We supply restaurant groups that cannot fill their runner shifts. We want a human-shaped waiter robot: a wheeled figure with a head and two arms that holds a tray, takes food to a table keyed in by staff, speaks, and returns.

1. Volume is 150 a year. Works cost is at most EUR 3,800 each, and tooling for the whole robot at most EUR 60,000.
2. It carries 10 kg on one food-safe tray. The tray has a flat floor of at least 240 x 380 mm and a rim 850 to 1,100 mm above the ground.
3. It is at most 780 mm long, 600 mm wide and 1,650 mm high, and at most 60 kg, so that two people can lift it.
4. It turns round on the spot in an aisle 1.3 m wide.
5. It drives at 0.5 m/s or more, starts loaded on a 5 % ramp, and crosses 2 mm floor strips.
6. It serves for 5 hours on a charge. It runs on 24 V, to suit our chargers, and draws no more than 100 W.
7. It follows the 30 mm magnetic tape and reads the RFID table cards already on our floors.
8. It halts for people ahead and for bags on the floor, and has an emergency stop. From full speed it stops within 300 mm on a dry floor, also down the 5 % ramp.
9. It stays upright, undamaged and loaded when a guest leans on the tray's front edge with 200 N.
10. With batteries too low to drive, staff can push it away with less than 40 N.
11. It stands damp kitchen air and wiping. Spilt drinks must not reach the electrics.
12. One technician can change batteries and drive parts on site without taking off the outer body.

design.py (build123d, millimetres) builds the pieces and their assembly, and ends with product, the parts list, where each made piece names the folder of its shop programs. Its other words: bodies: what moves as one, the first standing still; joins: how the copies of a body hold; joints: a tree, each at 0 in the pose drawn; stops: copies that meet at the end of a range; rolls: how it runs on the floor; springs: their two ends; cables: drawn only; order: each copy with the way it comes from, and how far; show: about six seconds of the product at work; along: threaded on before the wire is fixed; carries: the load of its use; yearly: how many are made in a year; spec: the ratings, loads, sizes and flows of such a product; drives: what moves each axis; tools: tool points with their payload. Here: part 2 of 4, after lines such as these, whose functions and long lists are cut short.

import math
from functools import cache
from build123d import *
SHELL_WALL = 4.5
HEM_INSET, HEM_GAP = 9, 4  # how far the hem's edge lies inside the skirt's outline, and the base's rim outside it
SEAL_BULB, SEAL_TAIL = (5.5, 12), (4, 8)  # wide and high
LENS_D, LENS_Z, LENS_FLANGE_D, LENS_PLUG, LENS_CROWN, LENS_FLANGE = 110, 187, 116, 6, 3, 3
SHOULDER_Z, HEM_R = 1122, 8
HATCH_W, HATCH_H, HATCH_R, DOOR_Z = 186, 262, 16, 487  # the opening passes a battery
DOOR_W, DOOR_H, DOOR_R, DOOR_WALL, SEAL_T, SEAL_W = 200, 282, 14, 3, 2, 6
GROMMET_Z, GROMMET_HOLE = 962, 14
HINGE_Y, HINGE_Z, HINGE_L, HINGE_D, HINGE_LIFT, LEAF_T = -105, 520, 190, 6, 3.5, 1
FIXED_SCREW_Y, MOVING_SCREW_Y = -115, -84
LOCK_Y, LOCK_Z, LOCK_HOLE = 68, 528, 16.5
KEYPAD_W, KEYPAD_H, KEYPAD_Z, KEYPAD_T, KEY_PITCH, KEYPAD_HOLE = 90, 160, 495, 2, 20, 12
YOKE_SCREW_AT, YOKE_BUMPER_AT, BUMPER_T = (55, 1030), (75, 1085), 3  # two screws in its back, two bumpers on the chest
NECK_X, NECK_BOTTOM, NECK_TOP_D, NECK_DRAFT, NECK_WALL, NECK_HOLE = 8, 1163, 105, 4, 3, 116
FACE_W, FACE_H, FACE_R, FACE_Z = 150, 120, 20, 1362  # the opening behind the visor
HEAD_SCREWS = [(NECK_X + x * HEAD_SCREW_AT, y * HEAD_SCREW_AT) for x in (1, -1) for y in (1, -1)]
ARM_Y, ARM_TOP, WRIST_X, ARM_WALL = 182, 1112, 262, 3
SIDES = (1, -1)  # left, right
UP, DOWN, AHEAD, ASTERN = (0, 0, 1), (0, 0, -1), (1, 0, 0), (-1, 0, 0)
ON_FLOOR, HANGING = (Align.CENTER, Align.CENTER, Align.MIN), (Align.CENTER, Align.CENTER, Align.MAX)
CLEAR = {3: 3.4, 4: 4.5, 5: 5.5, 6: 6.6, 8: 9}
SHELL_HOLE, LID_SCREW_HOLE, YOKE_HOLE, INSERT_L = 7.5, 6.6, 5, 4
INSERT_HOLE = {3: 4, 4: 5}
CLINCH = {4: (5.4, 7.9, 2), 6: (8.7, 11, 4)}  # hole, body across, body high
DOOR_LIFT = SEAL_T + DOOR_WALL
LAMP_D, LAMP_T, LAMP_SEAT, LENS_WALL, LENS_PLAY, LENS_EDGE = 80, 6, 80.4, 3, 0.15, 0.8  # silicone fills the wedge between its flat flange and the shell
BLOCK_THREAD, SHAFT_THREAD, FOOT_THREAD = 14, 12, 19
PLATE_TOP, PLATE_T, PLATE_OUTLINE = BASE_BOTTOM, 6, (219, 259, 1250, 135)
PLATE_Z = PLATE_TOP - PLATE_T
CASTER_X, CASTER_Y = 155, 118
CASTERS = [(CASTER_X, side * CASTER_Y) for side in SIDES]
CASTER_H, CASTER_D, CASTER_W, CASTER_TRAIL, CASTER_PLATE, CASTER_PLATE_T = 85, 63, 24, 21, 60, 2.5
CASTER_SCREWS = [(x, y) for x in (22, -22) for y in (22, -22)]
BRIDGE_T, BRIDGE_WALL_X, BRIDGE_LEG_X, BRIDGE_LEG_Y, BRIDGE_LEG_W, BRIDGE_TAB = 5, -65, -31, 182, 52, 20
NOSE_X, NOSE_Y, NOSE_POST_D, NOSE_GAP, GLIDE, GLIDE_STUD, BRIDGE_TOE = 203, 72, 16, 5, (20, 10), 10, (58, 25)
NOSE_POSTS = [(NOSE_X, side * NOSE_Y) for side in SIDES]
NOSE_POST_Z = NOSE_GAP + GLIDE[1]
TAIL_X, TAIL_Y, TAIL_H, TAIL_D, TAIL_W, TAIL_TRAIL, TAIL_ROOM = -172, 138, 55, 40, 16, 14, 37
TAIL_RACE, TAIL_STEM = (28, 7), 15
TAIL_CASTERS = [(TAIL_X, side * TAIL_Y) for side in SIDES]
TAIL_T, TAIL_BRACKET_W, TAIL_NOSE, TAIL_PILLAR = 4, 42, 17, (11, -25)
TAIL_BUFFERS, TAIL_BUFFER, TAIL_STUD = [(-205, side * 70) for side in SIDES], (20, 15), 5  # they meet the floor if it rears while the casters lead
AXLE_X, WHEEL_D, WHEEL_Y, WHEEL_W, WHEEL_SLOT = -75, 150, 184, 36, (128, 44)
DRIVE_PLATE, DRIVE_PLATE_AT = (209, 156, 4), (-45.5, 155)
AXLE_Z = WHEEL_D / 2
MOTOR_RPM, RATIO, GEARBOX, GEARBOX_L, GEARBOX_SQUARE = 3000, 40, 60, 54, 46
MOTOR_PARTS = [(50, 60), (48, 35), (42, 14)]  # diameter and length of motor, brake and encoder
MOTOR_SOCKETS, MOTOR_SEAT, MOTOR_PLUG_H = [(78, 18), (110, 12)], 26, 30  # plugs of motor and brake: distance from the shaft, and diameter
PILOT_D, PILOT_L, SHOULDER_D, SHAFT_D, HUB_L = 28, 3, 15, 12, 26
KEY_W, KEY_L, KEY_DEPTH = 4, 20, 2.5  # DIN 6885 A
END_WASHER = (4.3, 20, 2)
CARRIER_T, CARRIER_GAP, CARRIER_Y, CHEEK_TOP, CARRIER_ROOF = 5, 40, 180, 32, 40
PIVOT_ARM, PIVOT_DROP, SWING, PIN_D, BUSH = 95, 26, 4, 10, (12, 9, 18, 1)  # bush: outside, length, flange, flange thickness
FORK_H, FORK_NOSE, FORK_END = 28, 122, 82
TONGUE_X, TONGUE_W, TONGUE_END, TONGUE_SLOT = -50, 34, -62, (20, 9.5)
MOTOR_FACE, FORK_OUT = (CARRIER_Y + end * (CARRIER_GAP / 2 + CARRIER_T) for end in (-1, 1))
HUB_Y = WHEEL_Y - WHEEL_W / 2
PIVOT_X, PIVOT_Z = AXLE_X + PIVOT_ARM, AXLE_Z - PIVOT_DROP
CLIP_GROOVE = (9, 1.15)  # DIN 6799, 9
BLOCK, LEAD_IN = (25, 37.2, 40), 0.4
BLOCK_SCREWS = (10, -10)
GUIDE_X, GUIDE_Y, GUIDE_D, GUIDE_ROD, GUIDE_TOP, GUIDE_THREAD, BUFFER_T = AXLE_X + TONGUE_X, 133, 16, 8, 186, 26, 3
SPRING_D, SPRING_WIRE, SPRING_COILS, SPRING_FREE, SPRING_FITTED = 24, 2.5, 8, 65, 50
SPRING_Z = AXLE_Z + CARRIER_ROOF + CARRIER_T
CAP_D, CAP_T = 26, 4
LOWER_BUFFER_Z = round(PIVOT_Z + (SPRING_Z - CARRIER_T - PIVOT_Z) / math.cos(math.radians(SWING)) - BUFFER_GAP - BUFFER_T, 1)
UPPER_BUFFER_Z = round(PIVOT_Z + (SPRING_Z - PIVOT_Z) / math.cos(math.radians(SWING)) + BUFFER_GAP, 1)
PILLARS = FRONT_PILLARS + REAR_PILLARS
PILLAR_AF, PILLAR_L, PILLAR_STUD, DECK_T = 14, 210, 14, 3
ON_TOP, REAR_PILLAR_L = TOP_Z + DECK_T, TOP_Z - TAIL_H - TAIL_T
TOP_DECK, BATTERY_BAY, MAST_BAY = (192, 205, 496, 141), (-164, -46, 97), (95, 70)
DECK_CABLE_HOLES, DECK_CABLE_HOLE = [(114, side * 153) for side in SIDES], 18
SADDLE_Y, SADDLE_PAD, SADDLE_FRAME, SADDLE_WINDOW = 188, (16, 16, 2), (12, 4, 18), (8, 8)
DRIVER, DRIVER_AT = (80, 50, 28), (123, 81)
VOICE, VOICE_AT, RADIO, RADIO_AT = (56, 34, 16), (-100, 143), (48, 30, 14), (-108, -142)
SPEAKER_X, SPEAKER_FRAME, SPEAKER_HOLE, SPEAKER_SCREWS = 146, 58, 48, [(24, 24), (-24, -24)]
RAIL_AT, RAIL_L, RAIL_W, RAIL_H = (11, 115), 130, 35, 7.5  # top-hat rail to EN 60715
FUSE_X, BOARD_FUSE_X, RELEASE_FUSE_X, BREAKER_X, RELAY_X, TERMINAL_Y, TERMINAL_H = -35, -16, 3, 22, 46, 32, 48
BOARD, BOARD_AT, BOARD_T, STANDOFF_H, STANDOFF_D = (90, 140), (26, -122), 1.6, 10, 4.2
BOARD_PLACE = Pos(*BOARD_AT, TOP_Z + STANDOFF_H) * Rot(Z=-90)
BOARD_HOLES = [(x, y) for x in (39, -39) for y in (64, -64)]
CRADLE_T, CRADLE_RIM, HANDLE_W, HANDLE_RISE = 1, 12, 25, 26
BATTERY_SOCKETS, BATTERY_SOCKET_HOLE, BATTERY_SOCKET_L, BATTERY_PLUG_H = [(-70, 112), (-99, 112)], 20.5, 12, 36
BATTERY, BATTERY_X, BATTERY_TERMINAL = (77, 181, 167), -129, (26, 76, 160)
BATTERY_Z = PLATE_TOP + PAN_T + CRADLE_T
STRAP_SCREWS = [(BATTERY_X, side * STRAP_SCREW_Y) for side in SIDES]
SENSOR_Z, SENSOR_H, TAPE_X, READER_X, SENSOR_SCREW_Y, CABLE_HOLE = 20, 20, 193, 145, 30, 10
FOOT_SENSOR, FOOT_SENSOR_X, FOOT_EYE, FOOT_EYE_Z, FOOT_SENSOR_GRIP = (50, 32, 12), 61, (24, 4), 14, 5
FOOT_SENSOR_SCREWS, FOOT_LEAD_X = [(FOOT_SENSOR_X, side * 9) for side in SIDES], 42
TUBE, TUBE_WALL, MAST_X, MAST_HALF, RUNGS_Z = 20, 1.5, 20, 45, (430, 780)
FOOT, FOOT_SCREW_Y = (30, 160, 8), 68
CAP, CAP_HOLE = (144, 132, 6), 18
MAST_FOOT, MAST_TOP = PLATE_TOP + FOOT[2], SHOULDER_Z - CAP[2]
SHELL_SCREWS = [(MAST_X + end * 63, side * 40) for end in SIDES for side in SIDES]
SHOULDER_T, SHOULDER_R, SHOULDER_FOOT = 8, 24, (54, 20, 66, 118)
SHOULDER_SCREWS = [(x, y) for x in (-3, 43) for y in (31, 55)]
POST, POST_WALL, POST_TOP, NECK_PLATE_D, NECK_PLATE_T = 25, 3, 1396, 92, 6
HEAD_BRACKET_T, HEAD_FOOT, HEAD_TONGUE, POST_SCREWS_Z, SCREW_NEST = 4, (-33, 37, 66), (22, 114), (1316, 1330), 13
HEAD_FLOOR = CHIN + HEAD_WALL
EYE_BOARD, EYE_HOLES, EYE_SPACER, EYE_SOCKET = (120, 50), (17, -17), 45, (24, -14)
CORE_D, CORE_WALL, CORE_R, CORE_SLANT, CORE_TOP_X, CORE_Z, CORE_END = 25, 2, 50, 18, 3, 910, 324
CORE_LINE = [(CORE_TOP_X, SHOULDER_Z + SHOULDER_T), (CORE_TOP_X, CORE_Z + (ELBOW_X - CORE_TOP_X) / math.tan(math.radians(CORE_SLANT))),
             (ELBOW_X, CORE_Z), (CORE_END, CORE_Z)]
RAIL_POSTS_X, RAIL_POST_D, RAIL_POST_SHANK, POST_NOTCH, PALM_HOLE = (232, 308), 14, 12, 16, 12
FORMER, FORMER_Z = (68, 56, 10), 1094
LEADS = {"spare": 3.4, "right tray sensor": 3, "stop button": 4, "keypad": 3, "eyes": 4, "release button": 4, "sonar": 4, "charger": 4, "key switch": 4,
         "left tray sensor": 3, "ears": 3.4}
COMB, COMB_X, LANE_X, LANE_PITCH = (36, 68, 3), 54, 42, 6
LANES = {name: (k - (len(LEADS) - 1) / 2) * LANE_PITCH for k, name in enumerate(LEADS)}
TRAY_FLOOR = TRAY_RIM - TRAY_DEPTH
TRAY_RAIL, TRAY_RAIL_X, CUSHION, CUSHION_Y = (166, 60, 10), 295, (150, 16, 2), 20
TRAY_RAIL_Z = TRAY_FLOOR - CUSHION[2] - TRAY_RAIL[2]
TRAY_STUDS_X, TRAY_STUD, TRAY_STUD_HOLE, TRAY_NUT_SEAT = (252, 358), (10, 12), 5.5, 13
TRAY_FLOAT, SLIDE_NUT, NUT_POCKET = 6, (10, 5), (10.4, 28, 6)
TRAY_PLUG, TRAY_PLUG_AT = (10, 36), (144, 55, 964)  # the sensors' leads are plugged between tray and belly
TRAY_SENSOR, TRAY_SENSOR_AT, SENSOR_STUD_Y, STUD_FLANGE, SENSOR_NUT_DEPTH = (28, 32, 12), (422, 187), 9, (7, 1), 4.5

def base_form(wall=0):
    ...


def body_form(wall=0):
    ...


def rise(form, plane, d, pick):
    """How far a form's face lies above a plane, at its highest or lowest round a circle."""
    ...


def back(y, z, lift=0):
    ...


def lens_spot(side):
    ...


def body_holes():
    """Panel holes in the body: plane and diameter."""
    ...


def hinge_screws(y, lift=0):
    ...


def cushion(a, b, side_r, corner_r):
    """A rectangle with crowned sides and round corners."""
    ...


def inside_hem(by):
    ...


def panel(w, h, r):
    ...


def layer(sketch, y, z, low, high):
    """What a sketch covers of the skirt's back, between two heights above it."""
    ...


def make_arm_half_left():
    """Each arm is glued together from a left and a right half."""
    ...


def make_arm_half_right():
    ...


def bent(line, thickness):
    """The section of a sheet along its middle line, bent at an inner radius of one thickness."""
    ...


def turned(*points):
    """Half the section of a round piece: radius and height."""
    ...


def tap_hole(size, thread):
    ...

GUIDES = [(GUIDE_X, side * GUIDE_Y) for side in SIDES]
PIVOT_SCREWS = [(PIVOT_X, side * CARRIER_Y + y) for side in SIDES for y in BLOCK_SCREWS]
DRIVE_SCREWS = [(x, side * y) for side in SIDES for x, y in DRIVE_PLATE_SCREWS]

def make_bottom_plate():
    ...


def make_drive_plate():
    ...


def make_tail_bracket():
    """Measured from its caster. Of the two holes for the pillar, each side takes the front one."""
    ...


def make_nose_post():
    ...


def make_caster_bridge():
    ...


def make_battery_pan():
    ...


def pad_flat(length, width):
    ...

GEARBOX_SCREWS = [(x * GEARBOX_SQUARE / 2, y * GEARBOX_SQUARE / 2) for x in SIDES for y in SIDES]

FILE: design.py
FORK_Y, FORK_BEND, TONGUE_BEND = (CARRIER_GAP + CARRIER_T) / 2, FORK_NOSE - CARRIER_T, CARRIER_ROOF - CARRIER_T
TONGUE_ROOT = -FORK_Y - 1.5 * CARRIER_T


def cheek():
    """The side of the carrier that holds the gear motor, up to its two bends."""
    tail, heel, belly, back = TONGUE_X - TONGUE_W / 2, TONGUE_X + TONGUE_W / 2, -PIVOT_DROP - FORK_H / 2, -PIVOT_DROP + FORK_H / 2
    with BuildSketch() as outline:
        Polygon((tail, TONGUE_BEND), (tail, 0), (heel, belly), (FORK_BEND, belly), (FORK_BEND, back), (FORK_BEND - 12, back), (CHEEK_TOP, CHEEK_TOP),
                (heel, CHEEK_TOP), (heel, TONGUE_BEND), align=None)
        fillet(outline.vertices().filter_by(lambda v: v.X < FORK_BEND - 1 and (v.Y < 1 or v.X > 0)), 12)
        Circle(PILOT_D / 2 + 0.1, mode=Mode.SUBTRACT)
        with Locations(GEARBOX_SCREWS):
            Circle(CLEAR[5] / 2, mode=Mode.SUBTRACT)
    return outline.sketch


def tongue():
    """The spring's seat. It moves forward as it rises and back as it sinks, so the guide post stands in a slot."""
    with BuildSketch() as outline:
        with Locations((TONGUE_X, TONGUE_ROOT)):
            Rectangle(TONGUE_W, TONGUE_ROOT - TONGUE_END, align=(Align.CENTER, Align.MAX))
        fillet(outline.vertices().group_by(Axis.Y)[0], 6)
        with Locations((TONGUE_X, GUIDE_Y - CARRIER_Y)):
            SlotOverall(*TONGUE_SLOT, mode=Mode.SUBTRACT)
    return outline.sketch


def make_left_carrier():
    fork = [(FORK_BEND - 1, -FORK_Y), (FORK_NOSE + CARRIER_T / 2, -FORK_Y), (FORK_NOSE + CARRIER_T / 2, FORK_Y), (FORK_END, FORK_Y)]
    knee = [(-FORK_Y, TONGUE_BEND - 1), (-FORK_Y, CARRIER_ROOF + CARRIER_T / 2), (TONGUE_ROOT - 1, CARRIER_ROOF + CARRIER_T / 2)]
    with BuildPart() as carrier:
        extrude(Plane.XZ.offset(FORK_Y) * cheek(), CARRIER_T / 2, both=True)
        extrude(Plane.XY.offset(-PIVOT_DROP) * bent(fork, CARRIER_T), FORK_H / 2, both=True)
        extrude(Plane.YZ.offset(TONGUE_X) * bent(knee, CARRIER_T), TONGUE_W / 2, both=True)
        extrude(Plane.XY.offset(CARRIER_ROOF) * tongue(), CARRIER_T, dir=UP)
        with Locations(Plane.XZ * Pos(PIVOT_ARM, -PIVOT_DROP)):
            Hole(PIN_D / 2, CARRIER_GAP)
    return carrier.part


def make_right_carrier():
    return mirror(make_left_carrier(), Plane.XZ)


def make_pivot_block():
    with BuildPart() as block:
        Box(*BLOCK, align=ON_FLOOR)
        with Locations(Plane.XZ * Pos(0, PIVOT_Z - PLATE_Z)):
            Hole(BUSH[0] / 2)
        chamfer(block.edges().filter_by(GeomType.CIRCLE), LEAD_IN)
        with Locations([Pos(0, y, 0) * Rot(X=180) for y in BLOCK_SCREWS]):
            add(tap_hole(6, BLOCK_THREAD), mode=Mode.SUBTRACT)
    return block.part


PIN_GRIP = CARRIER_GAP + 2 * CARRIER_T + 0.5
PIN_PROFILE = [(8, -3), (8, 0), (PIN_D / 2 - 0.02, 0), (PIN_D / 2 - 0.02, PIN_GRIP + 4), (PIN_D / 2 - 0.52, PIN_GRIP + 4.5)]


def groove(d, width):
    """What a groove takes from a shaft, from z = 0 up."""
    with BuildPart() as ring:
        revolve(turned((d / 2, 0), (d / 2 + 6, 0), (d / 2 + 6, width), (d / 2, width)))
    return ring.part


def solid_of(profile):
    return turned((0, profile[0][1]), *profile, (0, profile[-1][1]))


def make_pivot_pin():
    with BuildPart() as pin:
        revolve(solid_of(PIN_PROFILE))
        with Locations((0, 0, PIN_GRIP)):
            add(groove(*CLIP_GROOVE), mode=Mode.SUBTRACT)
    return pin.part


def ring(bore, outside, length):
    with BuildPart() as part:
        Cylinder(outside / 2, length, align=ON_FLOOR)
        Hole(bore / 2)
    return part.part


GUIDE_L = GUIDE_TOP - PLATE_Z
GUIDE_PROFILE = [(GUIDE_D / 2, 0), (GUIDE_D / 2, LOWER_BUFFER_Z - PLATE_Z), (GUIDE_ROD / 2, LOWER_BUFFER_Z - PLATE_Z), (GUIDE_ROD / 2, GUIDE_L - 1), (GUIDE_ROD / 2 - 1, GUIDE_L)]


def make_guide_post():
    with BuildPart() as post:
        revolve(solid_of(GUIDE_PROFILE))
        with Locations(Rot(X=180)):
            add(tap_hole(8, FOOT_THREAD), mode=Mode.SUBTRACT)
    return post.part


BUFFER = (GUIDE_ROD - 0.3, GUIDE_D, BUFFER_T)


def make_buffer():
    return ring(*BUFFER)


def make_wheel_spring():
    return ring(SPRING_D - 2 * SPRING_WIRE, SPRING_D, SPRING_FITTED)


CAP_NOSE = SPRING_Z + SPRING_FITTED - UPPER_BUFFER_Z - BUFFER_T
CAP_PROFILE = [(GUIDE_D / 2 - 0.5, -CAP_NOSE), (GUIDE_D / 2, 0.5 - CAP_NOSE), (GUIDE_D / 2, 0), (CAP_D / 2, 0), (CAP_D / 2, CAP_T)]
CAP_BORE = GUIDE_ROD + 0.3


def make_spring_cap():
    with BuildPart() as cap:
        revolve(solid_of(CAP_PROFILE))
        Hole(CAP_BORE / 2)
    return cap.part


STUD_RELIEF = (6.2, 2.5)


def stud_profile(length):
    return [(4, length), (4, length + PILLAR_STUD - 1), (3, length + PILLAR_STUD)]


def pillar_of(length):
    with BuildPart() as pillar:
        with BuildSketch():
            RegularPolygon(PILLAR_AF / 2, 6, major_radius=False)
        extrude(amount=length)
        revolve(solid_of(stud_profile(length)))
        with Locations((0, 0, length)):
            add(groove(*STUD_RELIEF), mode=Mode.SUBTRACT)
        with Locations(Rot(X=180)):
            add(tap_hole(8, FOOT_THREAD), mode=Mode.SUBTRACT)
    return pillar.part


def make_pillar():
    return pillar_of(PILLAR_L)


def make_rear_pillar():
    return pillar_of(REAR_PILLAR_L)


def bay():
    """The opening in the deck, at the batteries and round the mast."""
    (tail, step, wide), (nose, narrow) = BATTERY_BAY, MAST_BAY
    return [(tail, -wide), (step, -wide), (step, -narrow), (nose, -narrow), (nose, narrow), (step, narrow), (step, wide), (tail, wide)]


def module_screws(size, place=Location()):
    return [tuple((place * Pos(end * (size[0] / 2 + 5), 0)).position)[:2] for end in SIDES]


DRIVERS = [Pos(DRIVER_AT[0], side * DRIVER_AT[1], ON_TOP) * Rot(Z=90) for side in SIDES]
DRIVER_SCREWS = [at for place in DRIVERS for at in module_screws(DRIVER, place)]
RAIL_SCREWS = [(RAIL_AT[0] + end * (RAIL_L / 2 - 6), RAIL_AT[1]) for end in SIDES]
MODULE_SCREWS = module_screws(VOICE, Pos(VOICE_AT)) + module_screws(RADIO, Pos(RADIO_AT)) + [(SPEAKER_X + x, y) for x, y in SPEAKER_SCREWS]
STANDOFFS = [tuple((BOARD_PLACE * Pos(at)).position)[:2] for at in BOARD_HOLES]
DECK_HOLES = {STANDOFF_D: STANDOFFS, CLINCH[4][0]: RAIL_SCREWS + MODULE_SCREWS + DRIVER_SCREWS, CLINCH[6][0]: STRAP_SCREWS}


def top_deck_flat():
    with BuildSketch() as flat:
        add(cushion(*TOP_DECK))
        with BuildSketch(mode=Mode.SUBTRACT) as opening:
            Polygon(*bay(), align=None)
            fillet(opening.vertices(), 6)
        with Locations(PILLARS):
            Circle(CLEAR[8] / 2, mode=Mode.SUBTRACT)
        with Locations(DECK_CABLE_HOLES):
            Circle(DECK_CABLE_HOLE / 2, mode=Mode.SUBTRACT)
        with Locations(BATTERY_SOCKETS):
            Circle(BATTERY_SOCKET_HOLE / 2, mode=Mode.SUBTRACT)
        with Locations((SPEAKER_X, 0)):
            Circle(SPEAKER_HOLE / 2, mode=Mode.SUBTRACT)
    return flat.sketch


def make_top_deck():
    with BuildPart() as deck:
        extrude(top_deck_flat(), DECK_T, dir=UP)
        for d, places in DECK_HOLES.items():
            with Locations(places):
                Hole(d / 2)
    return deck.part


def square_tube(size, wall, length):
    with BuildPart() as tube:
        with BuildSketch():
            RectangleRounded(size, size, 1.5 * wall)
            RectangleRounded(size - 2 * wall, size - 2 * wall, 0.5 * wall, mode=Mode.SUBTRACT)
        extrude(amount=length)
    return tube.part


RUNG_L, VENT = 2 * MAST_HALF - TUBE, 4


def make_upright():
    return square_tube(TUBE, TUBE_WALL, MAST_TOP - MAST_FOOT)


def make_rung():
    with BuildPart() as rung:
        add(square_tube(TUBE, TUBE_WALL, RUNG_L))
        with Locations(Plane.YZ.offset(TUBE / 2) * Pos(0, RUNG_L / 2)):
            Hole(VENT / 2, 2 * TUBE_WALL)
    return rung.part


def comb_flat():
    with BuildSketch() as flat:
        with Locations((COMB_X, 0)):
            RectangleRounded(*COMB[:2], 2)
        for name, d in LEADS.items():
            with Locations((LANE_X, LANES[name])):
                Circle(d / 2, mode=Mode.SUBTRACT)
                Rectangle(COMB[0], d - 1, align=(Align.MAX, Align.CENTER), mode=Mode.SUBTRACT)
    return flat.sketch


def make_cable_comb():
    with BuildPart() as comb:
        extrude(comb_flat(), COMB[2])
    return comb.part


def mast_foot_flat():
    with BuildSketch() as flat:
        RectangleRounded(*FOOT[:2], 4)
        with Locations([(0, side * MAST_HALF) for side in SIDES]):
            Circle(FOOT[2] / 2, mode=Mode.SUBTRACT)
    return flat.sketch


def make_mast_foot():
    with BuildPart() as foot:
        extrude(mast_foot_flat(), FOOT[2])
        with Locations([(0, side * FOOT_SCREW_Y) for side in SIDES]):
            Hole(8 / 2)
    return foot.part


CAP_HOLES = [(x, side * y) for side in SIDES for x, y in SHOULDER_SCREWS]


def mast_cap_flat():
    with BuildSketch() as flat:
        with Locations((MAST_X, 0)):
            RectangleRounded(*CAP[:2], 14)
        with Locations((NECK_X, 0)):
            Circle(CAP_HOLE / 2, mode=Mode.SUBTRACT)
    return flat.sketch


def make_mast_cap():
    with BuildPart() as cap:
        extrude(mast_cap_flat(), CAP[2])
        with Locations(CAP_HOLES):
            Hole(6 / 2)
        with Locations(SHELL_SCREWS):
            Hole(5 / 2)
    return cap.part


def make_neck_post():
    with BuildPart() as post:
        add(square_tube(POST, POST_WALL, POST_TOP - SHOULDER_Z))
        with Locations([Plane.YZ.offset(POST / 2) * Pos(0, FACE_Z + z - SHOULDER_Z) for z in EYE_HOLES]):
            Hole(3 / 2, 2 * POST_WALL)
        with Locations([Plane.YZ.offset(POST / 2) * Pos(0, z - SHOULDER_Z) for z in POST_SCREWS_Z]):
            Hole(4 / 2, 2 * POST_WALL)
    return post.part


def neck_plate_flat():
    with BuildSketch() as flat:
        with Locations((NECK_X, 0)):
            Circle(NECK_PLATE_D / 2)
            RectangleRounded(POST + 0.2, POST + 0.2, 1.5 * POST_WALL, mode=Mode.SUBTRACT)
        with Locations(HEAD_SCREWS):
            Circle(SCREW_NEST / 2, mode=Mode.SUBTRACT)
    return flat.sketch


def make_neck_plate():
    with BuildPart() as plate:
        extrude(neck_plate_flat(), NECK_PLATE_T)
    return plate.part


HEAD_BEND = POST / 2 + 2 * HEAD_BRACKET_T


def head_foot():
    """A fork round the post, with a relief on each side of the tongue."""
    heel, toe, wide = HEAD_FOOT
    with BuildSketch() as outline:
        with Locations(((heel + toe) / 2, 0)):
            RectangleRounded(toe - heel, wide, 6)
        with Locations((HEAD_BEND, 0)):
            Rectangle(toe - heel, HEAD_TONGUE[0] + 2 * HEAD_BRACKET_T, align=(Align.MAX, Align.CENTER), mode=Mode.SUBTRACT)
        with Locations([(HEAD_BEND, side * (HEAD_TONGUE[0] + HEAD_BRACKET_T) / 2) for side in SIDES]):
            Circle(HEAD_BRACKET_T / 2, mode=Mode.SUBTRACT)
    return outline.sketch


def make_head_bracket():
    (wide, high), x, z = HEAD_TONGUE, (POST + HEAD_BRACKET_T) / 2, HEAD_BRACKET_T / 2
    with BuildPart() as bracket:
        extrude(head_foot(), HEAD_BRACKET_T, dir=UP)
        extrude(Plane.XZ * bent([(x, high), (x, z), (HEAD_BEND + 1, z)], HEAD_BRACKET_T), wide / 2, both=True)
        with Locations([(at - NECK_X, y) for at, y in HEAD_SCREWS]):
            Hole(5 / 2, 2 * HEAD_BRACKET_T)
        with Locations([Plane.YZ.offset(x) * Pos(0, height - HEAD_FLOOR) for height in POST_SCREWS_Z]):
            Hole(CLEAR[4] / 2, HEAD_BRACKET_T)
    return bracket.part


def make_arm_core():
    with BuildPart() as core:
        with BuildLine(Plane.XZ) as path:
            FilletPolyline(*CORE_LINE, radius=CORE_R)
        with BuildSketch(Plane.YZ.offset(CORE_END)):
            with Locations((0, CORE_Z)):
                Circle(CORE_D / 2)
                Circle(CORE_D / 2 - CORE_WALL, mode=Mode.SUBTRACT)
        sweep(path=path.line)
        with Locations([(x, 0, CORE_Z) for x in RAIL_POSTS_X]):
            Hole(RAIL_POST_SHANK / 2, CORE_D)
    return core.part


def shoulder_plate_flat():
    nose, root, heel, waist = SHOULDER_FOOT
    rear, fore = CORE_TOP_X - SHOULDER_R, CORE_TOP_X + SHOULDER_R
    with BuildSketch() as flat:
        Polygon((rear, root), (nose, root), (nose, heel), (fore, waist), (fore, ARM_Y), (rear, ARM_Y), align=None)
        fillet(flat.vertices().filter_by_position(Axis.Y, root, waist), 8)
        with Locations((CORE_TOP_X, ARM_Y)):
            Circle(SHOULDER_R)
            Circle(CORE_D / 2 + 0.1, mode=Mode.SUBTRACT)
        with Locations(SHOULDER_SCREWS):
            Circle(CLEAR[6] / 2, mode=Mode.SUBTRACT)
    return flat.sketch


def make_shoulder_plate():
    with BuildPart() as plate:
        extrude(shoulder_plate_flat(), SHOULDER_T, dir=UP)
    return plate.part


RAIL_POST_Z = CORE_Z - 11
RAIL_POST_L, SHANK_L = TRAY_RAIL_Z - RAIL_POST_Z, CORE_Z + CORE_D / 2 - RAIL_POST_Z
RAIL_POST_PROFILE = [(RAIL_POST_SHANK / 2 - 0.55, 0), (RAIL_POST_SHANK / 2 - 0.05, 0.5), (RAIL_POST_SHANK / 2 - 0.05, SHANK_L), (RAIL_POST_D / 2, SHANK_L), (RAIL_POST_D / 2, RAIL_POST_L)]


def make_rail_post():
    with BuildPart() as post:
        revolve(solid_of(RAIL_POST_PROFILE))
        Hole(CLEAR[6] / 2)
    return post.part


def former_flat():
    with BuildSketch() as flat:
        SlotOverall(*FORMER[:2])
        with Locations((CORE_TOP_X - 30, 0)):
            SlotCenterToCenter(60, CORE_D - 0.6, mode=Mode.SUBTRACT)
        fillet(flat.vertices().group_by(Axis.X)[0], 2)
    return flat.sketch


def make_arm_former():
    with BuildPart() as former:
        extrude(former_flat(), FORMER[2], dir=UP)
    return former.part


def tray_rail_flat():
    return Pos(TRAY_RAIL_X, 0) * panel(*TRAY_RAIL[:2], 12)


def nut_pocket():
    return panel(*NUT_POCKET[:2], 3)


def rail_slot():
    with BuildSketch() as slot:
        SlotCenterToCenter(2 * TRAY_FLOAT, CLEAR[6], rotation=90)
    return slot.sketch


def make_tray_rail():
    thick, deep = TRAY_RAIL[2], NUT_POCKET[2]
    with BuildPart() as rail:
        extrude(tray_rail_flat(), thick)
        for x in RAIL_POSTS_X:
            extrude(Pos(x, 0, thick) * nut_pocket(), deep, dir=DOWN, mode=Mode.SUBTRACT)
            extrude(Pos(x, 0, 0) * rail_slot(), thick, dir=UP, mode=Mode.SUBTRACT)
        with Locations([Pos(x, 0, 0) * Rot(X=180) for x in TRAY_STUDS_X]):
            CounterBoreHole(TRAY_STUD_HOLE / 2, TRAY_NUT_SEAT / 2, deep)
    return rail.part


def make_tray_cushion():
    with BuildPart() as pad:
        extrude(pad_flat(*CUSHION[:2]), CUSHION[2])
    return pad.part


def bare_board(size, holes):
    with BuildPart() as board:
        extrude(panel(*size, 3), BOARD_T)
        with Locations(holes):
            Hole(3.2 / 2)
    return board.part


def make_main_board():
    return bare_board(BOARD, BOARD_HOLES)


def make_eye_board():
    return bare_board(EYE_BOARD, [(0, y) for y in EYE_HOLES])


# ================================================================ bought units
def revolved(*points):
    with BuildPart() as part:
        revolve(turned(*points))
    return part.part


def make_caster_plate():
    with BuildPart() as plate:
        extrude(Plane.XY.offset(CASTER_H) * panel(CASTER_PLATE, CASTER_PLATE, 6), CASTER_PLATE_T, dir=DOWN)
        with Locations((0, 0, CASTER_H - CASTER_PLATE_T)):
            Cylinder(20, 5, align=HANGING)
        with Locations([(x, y, CASTER_H) for x, y in CASTER_SCREWS]):
            Hole(CLEAR[6] / 2)
    return plate.part


def caster_fork(crown, race_r, d, wide, trail):
    with BuildPart() as fork:
        with BuildSketch(Plane.XZ):
            Polygon((race_r - 9, crown - 4), (4 - race_r, crown - 4), (-trail - 8, d / 2 - 7), (-trail + 6, d / 2 - 7), align=None)
        extrude(amount=wide / 2 + 3, both=True)
        with Locations((-trail, 0, crown - 6)):
            Box(d + 20, wide + 2, d, align=HANGING, mode=Mode.SUBTRACT)
        with Locations((0, 0, crown)):
            Cylinder(race_r, 5, align=HANGING)
        with Locations((-trail, 0, d / 2)):
            Cylinder(3, wide + 9, rotation=(90, 0, 0))
    return fork.part


def caster_wheel(d, wide):
    with BuildPart() as wheel:
        Cylinder(d / 2, wide)
        fillet(wheel.edges().filter_by(GeomType.CIRCLE), 4)
        Cylinder(8, wide + 1.8)
        Hole(3.03)
    return wheel.part


def make_caster_fork():
    return caster_fork(CASTER_H - CASTER_PLATE_T - 5, 21, CASTER_D, CASTER_W, CASTER_TRAIL)


def make_caster_wheel():
    return caster_wheel(CASTER_D, CASTER_W)


def make_tail_caster_stem():
    with BuildPart() as stem:
        with BuildSketch():
            RegularPolygon(13 / 2, 6, major_radius=False)
        extrude(amount=-TAIL_RACE[1])
        with Locations((0, 0, -TAIL_RACE[1])):
            Cylinder(TAIL_RACE[0] / 2, 3, align=ON_FLOOR)
        revolve(solid_of([(4, 0), (4, TAIL_STEM - 0.6), (3.4, TAIL_STEM)]))
    return stem.part


def make_tail_caster_fork():
    return caster_fork(TAIL_H - TAIL_RACE[1], 15, TAIL_D, TAIL_W, TAIL_TRAIL)


def make_tail_caster_wheel():
    return caster_wheel(TAIL_D, TAIL_W)


def make_tail_buffer():
    d, high = TAIL_BUFFER
    return revolved(*barrel(6, TAIL_STUD), (d / 2, 0), (d / 2, high - 2), (d / 2 - 2, high), (0, high))


def make_nose_glide():
    d, high = GLIDE
    with BuildPart() as glide:
        revolve(turned(*barrel(6, GLIDE_STUD), (d / 2, 0), (d / 2, high), (0, high)))
        fillet(glide.edges().filter_by(GeomType.CIRCLE).sort_by(Axis.Z)[-1], 6)
    return glide.part


SHAFT_ROOT, SHAFT_STEP = -15, HUB_Y - MOTOR_FACE
SHAFT_L = SHAFT_STEP + HUB_L - 0.5


def make_gearmotor():
    with BuildPart() as motor:
        Box(GEARBOX, GEARBOX, GEARBOX_L, align=HANGING)
        fillet(motor.edges().filter_by(Axis.Z), 3)
        start = GEARBOX / 2
        for d, length in MOTOR_PARTS:
            with Locations(Plane.YZ.offset(start) * Pos(0, -GEARBOX_L / 2)):
                Cylinder(d / 2, length, align=ON_FLOOR)
            start += length
        for x, d in MOTOR_SOCKETS:  # a seat on either side, for the left and the right hand
            with Locations(Plane.XZ * Pos(x, -GEARBOX_L / 2)):
                Cylinder(d / 2, 2 * MOTOR_SEAT)
        revolve(solid_of([(PILOT_D / 2, 0), (PILOT_D / 2, PILOT_L - 0.5), (PILOT_D / 2 - 0.5, PILOT_L)]))
        Hole(SHOULDER_D / 2 + 0.02, -SHAFT_ROOT)
        with Locations(GEARBOX_SCREWS):
            Hole(5 / 2, 9)
    return motor.part


def round_plug(d):
    r = d / 2
    return revolved((0, 0), (r - 1, 0), (r - 1, 4), (r, 4), (r, 14), (r - 1.5, 14), (r - 1.5, MOTOR_PLUG_H - 8), (r / 2, MOTOR_PLUG_H), (0, MOTOR_PLUG_H))


def make_motor_plug():
    return round_plug(MOTOR_SOCKETS[0][1])


def make_brake_plug():
    return round_plug(MOTOR_SOCKETS[1][1])


def make_gearmotor_shaft():
    r = SHAFT_D / 2 - 0.01
    with BuildPart() as shaft:
        revolve(solid_of([(SHOULDER_D / 2, SHAFT_ROOT), (SHOULDER_D / 2, SHAFT_STEP), (r, SHAFT_STEP), (r, SHAFT_L - 0.5), (r - 0.5, SHAFT_L)]))
        with BuildSketch(Plane.YZ.offset(SHAFT_D / 2 - KEY_DEPTH)):
            with Locations((0, SHAFT_STEP + HUB_L / 2)):
                SlotOverall(KEY_L, KEY_W, rotation=90)
        extrude(amount=KEY_W, mode=Mode.SUBTRACT)
        with Locations((0, 0, SHAFT_L)):
            add(tap_hole(4, SHAFT_THREAD), mode=Mode.SUBTRACT)
    return shaft.part


RIM_R, WEB_T = WHEEL_D / 2 - 10, 5


def make_wheel_hub():
    inner, outer = (WHEEL_W - WEB_T) / 2, (WHEEL_W + WEB_T) / 2
    with BuildPart() as hub:
        revolve(turned((SHAFT_D / 2, LEAD_IN), (SHAFT_D / 2 + LEAD_IN, 0), (14, 0), (16, inner), (RIM_R - 5, inner), (RIM_R - 4, 0), (RIM_R, 0), (RIM_R, WHEEL_W),
                       (RIM_R - 4, WHEEL_W), (RIM_R - 5, outer), (16, outer), (14, HUB_L), (SHAFT_D / 2, HUB_L)))
        with Locations((SHAFT_D / 2 - 0.2, 0, 0)):
            Box(4, KEY_W + 0.02, HUB_L, align=ON_FLOOR, mode=Mode.SUBTRACT)
        with PolarLocations(40, 6):
            Hole(11, HUB_L)
    return hub.part


def make_tyre():
    with BuildPart() as tyre:
        Cylinder(WHEEL_D / 2, WHEEL_W)
        fillet(tyre.edges().filter_by(GeomType.CIRCLE), 5)
        Hole(RIM_R)
    return tyre.part


def make_wheel_key():
    with BuildPart() as key:
        with BuildSketch(Plane.YZ.offset(SHAFT_D / 2 - KEY_DEPTH)):
            SlotOverall(KEY_L, KEY_W, rotation=90)
        extrude(amount=KEY_W)
    return key.part


def make_pivot_bush():
    outside, length, flange, lip = BUSH
    return revolved((PIN_D / 2 + 0.01, lip), (flange / 2, lip), (flange / 2, 0), (outside / 2 + 0.02, 0), (outside / 2 + 0.02, lip - length), (PIN_D / 2 + 0.01, lip - length))

def make_battery():
    with BuildPart() as battery:
        Box(*BATTERY, align=ON_FLOOR)
        fillet(battery.edges().filter_by(Axis.Z), 4)
        x, y, z = BATTERY_TERMINAL
        with Locations([(x + 2, side * (y + 2), z - 8) for side in SIDES]):
            Box(26, 30, 20, align=ON_FLOOR, mode=Mode.SUBTRACT)
        with Locations([(x, side * y, z) for side in SIDES]):
            Cylinder(6, 8, align=HANGING)
    return battery.part


def make_carrying_cradle():
    """A shallow cloth tray, and a loop of webbing up both ends and over the top."""
    thick, long, high = BATTERY
    half = (long + CRADLE_T) / 2
    with BuildPart() as cradle:
        with BuildSketch(Plane.YZ):
            with BuildLine():
                ends = [(half, 0), (half, high + CRADLE_RIM + 3), (half / 2, high + HANDLE_RISE)]
                FilletPolyline(*ends, *[(-y, z) for y, z in ends[::-1]], radius=4)
            trace(line_width=CRADLE_T)
        extrude(amount=HANDLE_W / 2, both=True)
        extrude(Plane.XY.offset(-CRADLE_T) * panel(thick + 2 * CRADLE_T, long + 2 * CRADLE_T, 4 + CRADLE_T), CRADLE_RIM + CRADLE_T, dir=UP)
        extrude(panel(thick, long, 4), CRADLE_RIM, dir=UP, mode=Mode.SUBTRACT)
    return cradle.part


def make_supply_socket():
    return revolved(*barrel(20, BATTERY_SOCKET_L), (12, 0), (12, 2), (10, 2), (10, 10), (0, 10))


def make_supply_plug():
    return revolved((0, 10), (10, 10), (10, 4), (11.5, 4), (11.5, 16), (9, 16), (9, BATTERY_PLUG_H - 8), (6, BATTERY_PLUG_H), (0, BATTERY_PLUG_H))


def make_foot_sensor():
    long, wide, high = FOOT_SENSOR
    with BuildPart() as sensor:
        extrude(panel(long, wide, 2), high, dir=DOWN)
        extrude(Plane.YZ.offset(long / 2) * Pos(0, FOOT_EYE_Z - PLATE_Z) * panel(*FOOT_EYE, 1), 0.6, dir=ASTERN, mode=Mode.SUBTRACT)
        with Locations([Pos(0, y, -high) * Rot(X=180) for _, y in FOOT_SENSOR_SCREWS]):
            CounterBoreHole(CLEAR[4] / 2, 4.5, high - FOOT_SENSOR_GRIP)
    return sensor.part


def floor_sensor(length, width):
    with BuildPart() as sensor:
        extrude(panel(length, width, 3), SENSOR_H, dir=DOWN)
        with Locations([(0, side * SENSOR_SCREW_Y) for side in SIDES]):
            Hole(4 / 2, 9)
    return sensor.part


def make_tape_sensor():
    return floor_sensor(24, 110)


def make_card_reader():
    return floor_sensor(50, 80)


EAR_T = 2


def module(size, fins=0):
    """A cased unit with a screw ear at each end."""
    length, width, height = size
    with BuildPart() as case:
        extrude(panel(length + 20, width, 3), EAR_T)
        extrude(panel(length, width, 2), height)
        with Locations(module_screws(size)):
            Hole(CLEAR[4] / 2)
        if fins:
            with Locations((0, 0, height)):
                with GridLocations(0, 4, 1, fins):
                    Box(length, 2, 16, mode=Mode.SUBTRACT)
    return case.part


def make_motor_driver():
    return module(DRIVER, fins=6)


def make_voice_module():
    return module(VOICE)


def make_radio_receiver():
    return module(RADIO)


SPEAKER_H = 26


def make_speaker():
    with BuildPart() as speaker:
        extrude(panel(SPEAKER_FRAME, SPEAKER_FRAME, 5), EAR_T)
        revolve(turned((0, 0), (26, 0), (26, 4), (14, 14), (17, 14), (17, SPEAKER_H), (0, SPEAKER_H)))
        revolve(turned((0, 0), (23, 0), (8, 10), (0, 7)), mode=Mode.SUBTRACT)
        with Locations(SPEAKER_SCREWS):
            Hole(CLEAR[4] / 2)
    return speaker.part


def make_mounting_rail():
    lip, web = RAIL_W / 2, 13.5
    half = [(web, 0), (web, RAIL_H - 1), (lip, RAIL_H - 1), (lip, RAIL_H), (web - 1, RAIL_H), (web - 1, 1)]
    with BuildPart() as rail:
        with BuildSketch(Plane.YZ):
            Polygon(*half, *[(-y, z) for y, z in half[::-1]], align=None)
        extrude(amount=RAIL_L / 2, both=True)
        with Locations([(x - RAIL_AT[0], 0) for x, _ in RAIL_SCREWS]):
            Hole(CLEAR[4] / 2)
    return rail.part


def rail_unit(width, lever):
    """A device to DIN 43880 that clips on the rail."""
    lip = RAIL_W / 2
    half = [(lip, RAIL_H), (lip, RAIL_H - 1), (lip - 0.7, RAIL_H - 1), (lip + 0.5, 3), (40, 3), (40, TERMINAL_H), (22.5, TERMINAL_H), (22.5, 66)]
    with BuildPart() as unit:
        with BuildSketch(Plane.YZ):
            Polygon(*half, *[(-y, z) for y, z in half[::-1]], align=None)
        extrude(amount=width / 2, both=True)
        with Locations((0, 0, 66)):
            Box(width - 4, *lever, align=ON_FLOOR)
    return unit.part


def make_fuse_holder():
    return rail_unit(17.5, (36, 3))


def make_breaker():
    return rail_unit(17.5, (6, 10))


def make_motor_relay():
    return rail_unit(27, (24, 2))


SONAR_L, STOP_L, KEY_SWITCH_L, KEY_COLLAR, EAR_L, JACK_L = 40, 38, 34, 18, 20, 13


def barrel(d, length):
    return [(0, -length), (d / 2 - 0.6, -length), (d / 2, 0.6 - length), (d / 2, 0)]


def make_sonar():
    return revolved(*barrel(18, SONAR_L), (12.5, 0), (12.5, 4), (10.5, 6), (8, 6), (7.5, 4.5), (0, 4.5))


def make_stop_switch():
    return revolved(*barrel(22, STOP_L), (15, 0), (15, 4), (13, 7), (0, 7))


def make_stop_button():
    with BuildPart() as button:
        revolve(turned((0, 7), (8, 7), (8, 11), (19, 11), (19, 18), (10, 20.5), (0, 21)))
        fillet(button.edges().filter_by(GeomType.CIRCLE).filter_by(lambda e: e.radius > 18), 2)
    return button.part


def make_release_switch():
    return revolved(*barrel(22, KEY_SWITCH_L), (14, 0), (14, 2), (12.5, 3), (9.5, 3), (9.5, -2), (0, -2))


def make_release_button():
    return revolved((0, -2), (9.3, -2), (9.3, 2.5), (0, 2.5))


def make_key_switch():
    return revolved(*barrel(22, KEY_SWITCH_L), (14, 0), (14, 3), (12.5, 4), (12.5, KEY_COLLAR - 1), (11.5, KEY_COLLAR), (0, KEY_COLLAR))


def make_switch_key():
    with BuildPart() as key:
        Box(8, 2.5, 8, align=ON_FLOOR)
        with BuildSketch(Plane.XZ):
            with Locations((0, 17)):
                RectangleRounded(22, 20, 7)
            with Locations((0, 22)):
                Circle(2, mode=Mode.SUBTRACT)
        extrude(amount=3.5, both=True)
    return key.part


def make_ear_speaker():
    return revolved(*barrel(20, EAR_L), (11.5, 0), (11.5, 3), (10.5, 4), (8, 4), (4, 2.5), (0, 3))


def make_charging_socket():
    return revolved((0, -JACK_L), (3.25, -JACK_L), (3.25, -8), (4, -8), (4, 0), (5, 0), (5, 2), (2.8, 2), (2.8, -7), (1, -7), (1, 0), (0, 0))


def grommet(hole, wall):
    r, bore = hole / 2, hole / 2 - 2.5
    return revolved((bore, 2), (r + 2, 2), (r + 3, 0), (r, 0), (r, -wall), (r + 0.8, -wall), (r - 0.5, -wall - 2), (bore, -wall - 2))


def make_grommet():
    return grommet(GROMMET_HOLE, SHELL_WALL)


def make_deck_grommet():
    return grommet(DECK_CABLE_HOLE, DECK_T)


RING_NUT_T = 3


def ring_nut(d):
    with BuildPart() as nut:
        Cylinder(d / 2 + 3.5, RING_NUT_T, align=HANGING)
        with PolarLocations(d / 2 + 3.5, 4, start_angle=45):
            Box(2, 2.5, 2 * RING_NUT_T, mode=Mode.SUBTRACT)
        Hole(d / 2)
    return nut.part


def make_tray_sensor():
    with BuildPart() as sensor:
        Box(*TRAY_SENSOR, align=HANGING)
        fillet(sensor.edges().filter_by(Axis.Z), 1.5)
        with Locations([Plane.YZ.offset(TRAY_SENSOR[0] / 2) * Pos(side * 7, -TRAY_SENSOR[2] / 2) for side in SIDES]):
            Hole(4, 0.6)
        with Locations([Pos(0, side * SENSOR_STUD_Y, -TRAY_SENSOR[2]) * Rot(X=180) for side in SIDES]):
            CounterBoreHole(CLEAR[3] / 2, 4.5, SENSOR_NUT_DEPTH)
        with Locations([(0, side * SENSOR_STUD_Y) for side in SIDES]):
            Hole(STUD_FLANGE[0] / 2 + 0.5, STUD_FLANGE[1] + 0.4)
    return sensor.part


def weld_stud(size, length, head_d, head_h):
    return revolved(*barrel(size, length)[:-1], (size / 2, -head_h), (head_d / 2, -head_h), (head_d / 2, 0), (0, 0))


def make_tray_stud():
    head_d, length = TRAY_STUD
    return weld_stud(4, length, head_d, CUSHION[2])


def make_sensor_stud():
    return weld_stud(3, TRAY_SENSOR[2], *STUD_FLANGE)


def make_slide_nut():
    across, high = SLIDE_NUT
    with BuildPart() as square:
        Box(across, across, high, align=ON_FLOOR)
        Hole(6 / 2)
    return square.part


def make_tray_plug():
    d, length = TRAY_PLUG
    half = [(2.5, 0), (d / 2 - 1, 6), (d / 2 - 1, 13), (d / 2, 13)]
    return revolved((0, 0), *half, *[(r, length - z) for r, z in half[::-1]], (0, length))


SADDLE_EYE = SADDLE_FRAME[2] - 2 - SADDLE_WINDOW[1] / 2


def make_cable_saddle():
    with BuildPart() as saddle:
        Box(*SADDLE_PAD, align=ON_FLOOR)
        Box(*SADDLE_FRAME, align=ON_FLOOR)
        extrude(Plane.XZ * Pos(0, SADDLE_EYE) * panel(*SADDLE_WINDOW, 2), SADDLE_FRAME[1], both=True, mode=Mode.SUBTRACT)
        with Locations((0, 0, SADDLE_EYE)):
            Box(1, *SADDLE_FRAME[1:], align=ON_FLOOR, mode=Mode.SUBTRACT)
    return saddle.part


def make_hem_seal():
    """Its tail sticks under the base's rim, and its bulb presses on the skirt."""
    with BuildPart() as seal:
        extrude(inside_hem(-HEM_GAP - SEAL_TAIL[0]), SEAL_TAIL[1], dir=DOWN)
        extrude(inside_hem(-HEM_GAP), SEAL_BULB[1] - SEAL_TAIL[1], dir=UP)
        extrude(inside_hem(SEAL_BULB[0] - HEM_GAP), SEAL_BULB[1], both=True, mode=Mode.SUBTRACT)
    return seal.part


def make_side_lamp():
    with BuildPart() as lamp:
        Cylinder(LAMP_D / 2, LAMP_T, align=ON_FLOOR)
        Cylinder(12, 3, align=HANGING)
    return lamp.part


def make_door_seal():
    with BuildSketch() as frame:
        RectangleRounded(DOOR_W - 2, DOOR_H - 2, DOOR_R - 1)
        RectangleRounded(DOOR_W - 2 - 2 * SEAL_W, DOOR_H - 2 - 2 * SEAL_W, HATCH_R, mode=Mode.SUBTRACT)
    with BuildPart() as seal:
        add(layer(frame.sketch, 0, DOOR_Z, -0.8, SEAL_T))
    return seal.part


def make_keypad():
    with BuildSketch() as keys:
        with Locations((0, -28)):
            with GridLocations(KEY_PITCH, KEY_PITCH + 2, 4, 4):
                RectangleRounded(15, 16, 3)
        with Locations((0, 50)):
            RectangleRounded(70, 30, 3)
    with BuildPart() as keypad:
        add(layer(panel(KEYPAD_W, KEYPAD_H, 8), 0, KEYPAD_Z, DOOR_LIFT + FILM, DOOR_LIFT + KEYPAD_T))
        add(layer(keys.sketch, 0, KEYPAD_Z, DOOR_LIFT + KEYPAD_T / 2, DOOR_LIFT + KEYPAD_T + 0.8))
    return keypad.part


FILM = 0.02


@cache
def hinge_axis():
    low, high = (back(HINGE_Y, HINGE_Z + end * HINGE_L / 2, HINGE_LIFT).origin for end in (-1, 1))
    return Plane(low, z_dir=high - low)


def hinge_leaf(y0, y1, lift, screw_y, first):
    """One leaf as it lies screwed down, with every second knuckle."""
    step = HINGE_L / 7
    with BuildPart() as leaf:
        add(layer(panel(y1 - y0, HINGE_L - 4, 2), (y0 + y1) / 2, HINGE_Z, lift + FILM, lift + LEAF_T))
        with Locations(hinge_axis()):
            for k in range(7):
                with Locations((0, 0, (k + 0.5) * step)):
                    if k % 2 == first:
                        Cylinder(HINGE_D / 2, step - 0.2)
                    else:
                        Cylinder(HINGE_D / 2 + 0.3, step + 0.1, mode=Mode.SUBTRACT)
            Cylinder(1.25 + 0.03 * first, HINGE_L, align=ON_FLOOR, mode=Mode.SUBTRACT if first else Mode.ADD)
        with Locations(hinge_screws(screw_y, lift)):
            Hole(CLEAR[3] / 2, 4)
    return leaf.part


def make_hinge_leaf():
    return hinge_leaf(FIXED_SCREW_Y - 7, HINGE_Y, 0, FIXED_SCREW_Y, 0)


def make_hinge_flap():
    return hinge_leaf(HINGE_Y - 2, MOVING_SCREW_Y + 7, DOOR_LIFT, MOVING_SCREW_Y, 1)


CAM_REACH, CAM_W, CAM_T, CAM_SQUARE = 27, 12, 2, 5.5


@cache
def lock_spot():
    plane = back(LOCK_Y, LOCK_Z, DOOR_LIFT)
    return plane.offset(rise(body_form(-DOOR_LIFT), plane, LOCK_HOLE, max))


@cache
def cam_depth():
    """How far under the lock's head the cam bears on the inside of the body."""
    plane = lock_spot()
    return -rise(body_form(SHELL_WALL), plane.shift_origin(plane.from_local_coords((-CAM_REACH, 0, 0))), CAM_W, min)


def make_lock_barrel():
    return revolved((5, 0.1 - cam_depth()), (8, 0.1 - cam_depth()), (8, 0), (10, 0), (10, 3), (8, 6), (5, 6))


def make_lock_plug():
    with BuildPart() as plug:
        revolve(solid_of([(4.97, -cam_depth()), (4.97, 6.1), (6.5, 6.1), (6.5, 7)]))
        with Locations((0, 0, 7)):
            Box(1.5, 7, 8, mode=Mode.SUBTRACT)
        with Locations((0, 0, -cam_depth())):
            Box(CAM_SQUARE, CAM_SQUARE, CAM_T - 0.1, align=HANGING)
            Cylinder(4 / 2, 14, mode=Mode.SUBTRACT)
    return plug.part


def make_lock_cam():
    with BuildPart() as cam:
        with BuildSketch(Plane.XY.offset(-cam_depth())):
            with Locations((-CAM_REACH / 2, 0)):
                SlotCenterToCenter(CAM_REACH, CAM_W)
            Rectangle(CAM_SQUARE + 0.1, CAM_SQUARE + 0.1, mode=Mode.SUBTRACT)
        extrude(amount=-CAM_T)
    return cam.part


# ================================================================ standard parts
KEY_SIZE = {"cap": {4: 3, 5: 4, 6: 5}, "button": {3: 2, 4: 2.5, 6: 4, 8: 5}, "flanged": {5: 3}}
FLANGED_L = 12


@cache
def screw(kind, d, length):
    """ISO 4762 (cap), 7380 (button) or 7380-2 (flanged); it bears at z = 0 and points down."""
    r, tip = d / 2, min(0.12 * d, 0.6)
    head_r = {3: 2.85, 4: 3.8, 5: 5.9, 6: 5.25, 8: 7}[d]
    head = {"cap": [(r, 0), (0.75 * d + 0.5, 0), (0.75 * d + 0.5, 0.9 * d), (0.65 * d + 0.5, d)],
            "button": [(r, 0), (head_r, 0), (head_r, 0.08 * d), (0.78 * d, 0.24 * d), (0.38 * d, 0.55 * d)],
            "flanged": [(r, 0), (head_r, 0), (head_r, 0.2 * d), (0.88 * d, 0.2 * d), (0.72 * d, 0.4 * d), (0.38 * d, 0.55 * d)]}[kind]
    with BuildPart() as part:
        revolve(solid_of([(r - tip, -length), (r, tip - length), *head]))
        with BuildSketch(Plane.XY.offset(head[-1][1])):
            RegularPolygon(KEY_SIZE[kind][d] / 2, 6, major_radius=False)
        extrude(amount=-0.4 * d, mode=Mode.SUBTRACT)
    return part.part


@cache
def nut(d, across, high, collar=0):
    with BuildPart() as part:
        with BuildSketch():
            RegularPolygon(across / 2, 6, major_radius=False)
        extrude(amount=high)
        if collar:
            Cylinder(0.46 * across, high + collar, align=ON_FLOOR)
        Hole(d / 2)
    return part.part


def make_base_bolt():
    with BuildPart() as bolt:
        with BuildSketch():
            RegularPolygon(10 / 2, 6, major_radius=False)
        extrude(amount=4)
        revolve(solid_of([(2.4, -16), (3, -15.4), (3, 0)]))
    return bolt.part


def make_bumper():
    return revolved((0, -BUMPER_T), (4.2, -BUMPER_T), (5, 0), (0, 0))


def make_e_clip():
    with BuildPart() as clip:
        Cylinder(18.5 / 2, 1.1, align=ON_FLOOR)
        Hole(CLIP_GROOVE[0] / 2)
        with Locations((-6, 0)):
            Box(12, CLIP_GROOVE[0] - 1.2, 4, mode=Mode.SUBTRACT)
    return clip.part


def insert(d):
    return revolved((d / 2, 0), (INSERT_HOLE[d] / 2, 0), (INSERT_HOLE[d] / 2, -INSERT_L), (d / 2, -INSERT_L))


def clinch_nut(d):
    shank, across, high = CLINCH[d]
    return revolved((d / 2, -0.9), (shank / 2, -0.9), (shank / 2, 0), (across / 2, 0), (across / 2, high), (d / 2, high))


def make_board_spacer():
    with BuildPart() as spacer:
        with BuildSketch():
            RegularPolygon(2.75, 6, major_radius=False)
        extrude(amount=EYE_SPACER)
        Cylinder(1.5, 6, align=HANGING)
        with Locations((0, 0, EYE_SPACER)):
            Hole(1.5, 9)
    return spacer.part


# ================================================================ places
FLIP = Rot(X=180)
MAST_CORNERS = [(MAST_X + x * MAST_HALF, y * MAST_HALF) for x in SIDES for y in SIDES]
RAIL_POSTS = [(x, side * ARM_Y) for side in SIDES for x in RAIL_POSTS_X]
BATTERIES = [Pos(BATTERY_X, 0, BATTERY_Z) * Rot(Z=turn) * Pos(BATTERY[0] / 2 + CRADLE_T, 0) for turn in (0, 180)]
TRAY_SENSORS = [Pos(TRAY_SENSOR_AT[0], side * TRAY_SENSOR_AT[1], TRAY_FLOOR) for side in SIDES]
SENSOR_STUDS = [place * Pos(0, side * SENSOR_STUD_Y) for place in TRAY_SENSORS for side in SIDES]
RAIL_STUDS = [(x, side * ARM_Y) for side in SIDES for x in TRAY_STUDS_X]
TRAY_PLUGS = [Plane((TRAY_PLUG_AT[0], side * TRAY_PLUG_AT[1], TRAY_PLUG_AT[2]), x_dir=AHEAD, z_dir=(0, side, 0)) for side in SIDES]
RUBBER_WASHER, VISOR_SPACER = (4, 12, 2.5), (4, 10, 8.5)


def on_axle(side, y, x=AXLE_X, z=AXLE_Z):
    """A place on the axle, looking outward."""
    return Plane((x, side * y, z), x_dir=AHEAD, z_dir=(0, side, 0)).location


def motor_socket(side, part):
    """On top of the motor (0) or its brake (1)."""
    return AXLE_X + MOTOR_SOCKETS[part][0], side * (MOTOR_FACE - GEARBOX_L / 2), AXLE_Z + MOTOR_SEAT


def on_pivot(side, y):
    return on_axle(side, y, PIVOT_X, PIVOT_Z)


def under_plate(places, depth=0):
    return [Pos(x, y, PLATE_Z - depth) * FLIP for x, y in places]


def level(places, z):
    return [Pos(x, y, z) for x, y in places]


def rung_places():
    return [Pos(MAST_X, 0, z) * Rot(Z=turn) * Pos(-RUNG_L / 2, MAST_HALF) * Rot(Y=90) for z in RUNGS_Z for turn in (0, 90, 180, 270)]


def outside(plane, hole, head, wall=0):
    """Where a flat head comes to rest on the curved skirt."""
    return plane.offset(max(rise(body_form(wall), plane, d, max) for d in (hole, head))).location


def inside(plane, hole, nut_d, wall=SHELL_WALL):
    """Where a flat nut comes to rest on the inside of the skirt."""
    return plane.offset(min(rise(body_form(wall), plane, d, min) for d in (hole, nut_d))).location


def lens_place(side):
    plane = lens_spot(side)
    return plane.offset(min(rise(base_form(SHELL_WALL), plane, d, min) for d in (LENS_D, LENS_FLANGE_D))).location


if __name__ == "__main__":
    panel_holes = body_holes()
    lenses = [lens_place(side) for side in SIDES]
    plate, fork, roller = make_caster_plate(), make_caster_fork(), make_caster_wheel()
    motor, shaft, hub, tyre = make_gearmotor(), make_gearmotor_shaft(), make_wheel_hub(), make_tyre()
    block, pin, bush, clip = make_pivot_block(), make_pivot_pin(), make_pivot_bush(), make_e_clip()
    pillar, tube, rung, battery, buffer = make_pillar(), make_upright(), make_rung(), make_battery(), make_buffer()
    core, shoulder, left_half, right_half = make_arm_core(), make_shoulder_plate(), make_arm_half_left(), make_arm_half_right()
    assembly = Compound(children=[
        Pos(0, 0, PLATE_Z) * make_bottom_plate(),  # Bottom plate-1
        Pos(CASTER_X, 0, 0) * make_caster_bridge(),  # Caster bridge-1
        Pos(BATTERY_X, 0, PLATE_TOP) * make_battery_pan(),  # Battery pan-1
        *[place * plate for place in level(CASTERS, 0)],  # Caster plate
        *[place * fork for place in level(CASTERS, 0)],  # Caster fork
        *[Pos(x - CASTER_TRAIL, y, CASTER_D / 2) * Rot(X=90) * roller for x, y in CASTERS],  # Caster wheel
        *[place * Pos(at) * FLIP * screw("button", 6, 16) for place in level(CASTERS, CASTER_H - CASTER_PLATE_T) for at in CASTER_SCREWS],  # Caster screw
        *[place * Pos(at) * nut(6, 10, 5.2, 1.8) for place in level(CASTERS, CASTER_H + BRIDGE_T) for at in CASTER_SCREWS],  # Caster nut
        *[place * make_tail_buffer() for place in under_plate(TAIL_BUFFERS)],  # Tail buffer
        *[place * make_nose_post() for place in level(NOSE_POSTS, NOSE_POST_Z)],  # Nose post
        *[place * screw("button", 8, 20) for place in level(NOSE_POSTS, CASTER_H + BRIDGE_T)],  # Nose post screw, thread lock
        *[place * FLIP * make_nose_glide() for place in level(NOSE_POSTS, NOSE_POST_Z)],  # Nose glide
        *[place * Rot(Z=turn) * make_tail_bracket() for place, turn in zip(level(TAIL_CASTERS, 0), (0, 180))],  # Tail bracket
        *[place * make_tail_caster_stem() for place in level(TAIL_CASTERS, TAIL_H)],  # Tail caster stem
        *[place * make_tail_caster_fork() for place in level(TAIL_CASTERS, 0)],  # Tail caster fork
        *[Pos(x - TAIL_TRAIL, y, TAIL_D / 2) * Rot(X=90) * make_tail_caster_wheel() for x, y in TAIL_CASTERS],  # Tail caster wheel
        *[place * nut(8, 13, 6.8, 2.4) for place in level(TAIL_CASTERS, TAIL_H + TAIL_T)],  # Tail caster nut

        Pos(0, 0, PLATE_Z - DRIVE_PLATE[2]) * make_drive_plate(),  # Drive plate-1
        Pos(0, 0, PLATE_Z) * FLIP * make_drive_plate(),  # Drive plate-2
        *[place * screw("button", 6, 12) for place in under_plate(DRIVE_SCREWS, DRIVE_PLATE[2])],  # Drive plate screw, nylon patch
        Pos(AXLE_X, CARRIER_Y, AXLE_Z) * make_left_carrier(),  # Left carrier-1
        Pos(AXLE_X, -CARRIER_Y, AXLE_Z) * make_right_carrier(),  # Right carrier-1
        *[on_axle(side, MOTOR_FACE) * motor for side in SIDES],  # Gearmotor
        *[on_axle(side, MOTOR_FACE) * shaft for side in SIDES],  # Gearmotor shaft
        *[Pos(motor_socket(side, 0)) * make_motor_plug() for side in SIDES],  # Motor plug
        *[Pos(motor_socket(side, 1)) * make_brake_plug() for side in SIDES],  # Brake plug
        *[on_axle(side, MOTOR_FACE + CARRIER_T) * Pos(at) * screw("cap", 5, 12) for side in SIDES for at in GEARBOX_SCREWS],  # Gearmotor screw, thread lock
        *[on_axle(side, HUB_Y + HUB_L / 2) * make_wheel_key() for side in SIDES],  # Wheel key
        *[on_axle(side, HUB_Y) * hub for side in SIDES],  # Wheel hub
        *[on_axle(side, WHEEL_Y) * tyre for side in SIDES],  # Tyre
        *[on_axle(side, HUB_Y + HUB_L) * ring(*END_WASHER) for side in SIDES],  # Wheel washer
        *[on_axle(side, HUB_Y + HUB_L + END_WASHER[2]) * screw("cap", 4, 12) for side in SIDES],  # Wheel screw, thread lock
        *[Pos(PIVOT_X, side * CARRIER_Y, PLATE_Z) * block for side in SIDES],  # Pivot block
        *[Pos(0, side * CARRIER_Y, 0) * on_pivot(end, BLOCK[1] / 2) * bush for side in SIDES for end in SIDES],  # Pivot bush
        *[on_pivot(side, FORK_OUT) * FLIP * pin for side in SIDES],  # Pivot pin
        *[on_pivot(side, FORK_OUT - PIN_GRIP - 0.025) * FLIP * clip for side in SIDES],  # Pivot clip
        *[place * screw("button", 6, 16) for place in under_plate(PIVOT_SCREWS, DRIVE_PLATE[2])],  # Pivot screw, thread lock
        *[place * make_guide_post() for place in level(GUIDES, PLATE_Z)],  # Guide post
        *[place * screw("button", 8, 20) for place in under_plate(GUIDES, DRIVE_PLATE[2])],  # Guide post screw, thread lock
        *[place * buffer for z in (LOWER_BUFFER_Z, UPPER_BUFFER_Z) for place in level(GUIDES, z)],  # Buffer
        *[place * make_wheel_spring() for place in level(GUIDES, SPRING_Z)],  # Wheel spring
        *[place * make_spring_cap() for place in level(GUIDES, SPRING_Z + SPRING_FITTED)],  # Spring cap
        *[place * nut(8, 13, 6.8, 2.4) for place in level(GUIDES, SPRING_Z + SPRING_FITTED + CAP_T)],  # Spring nut
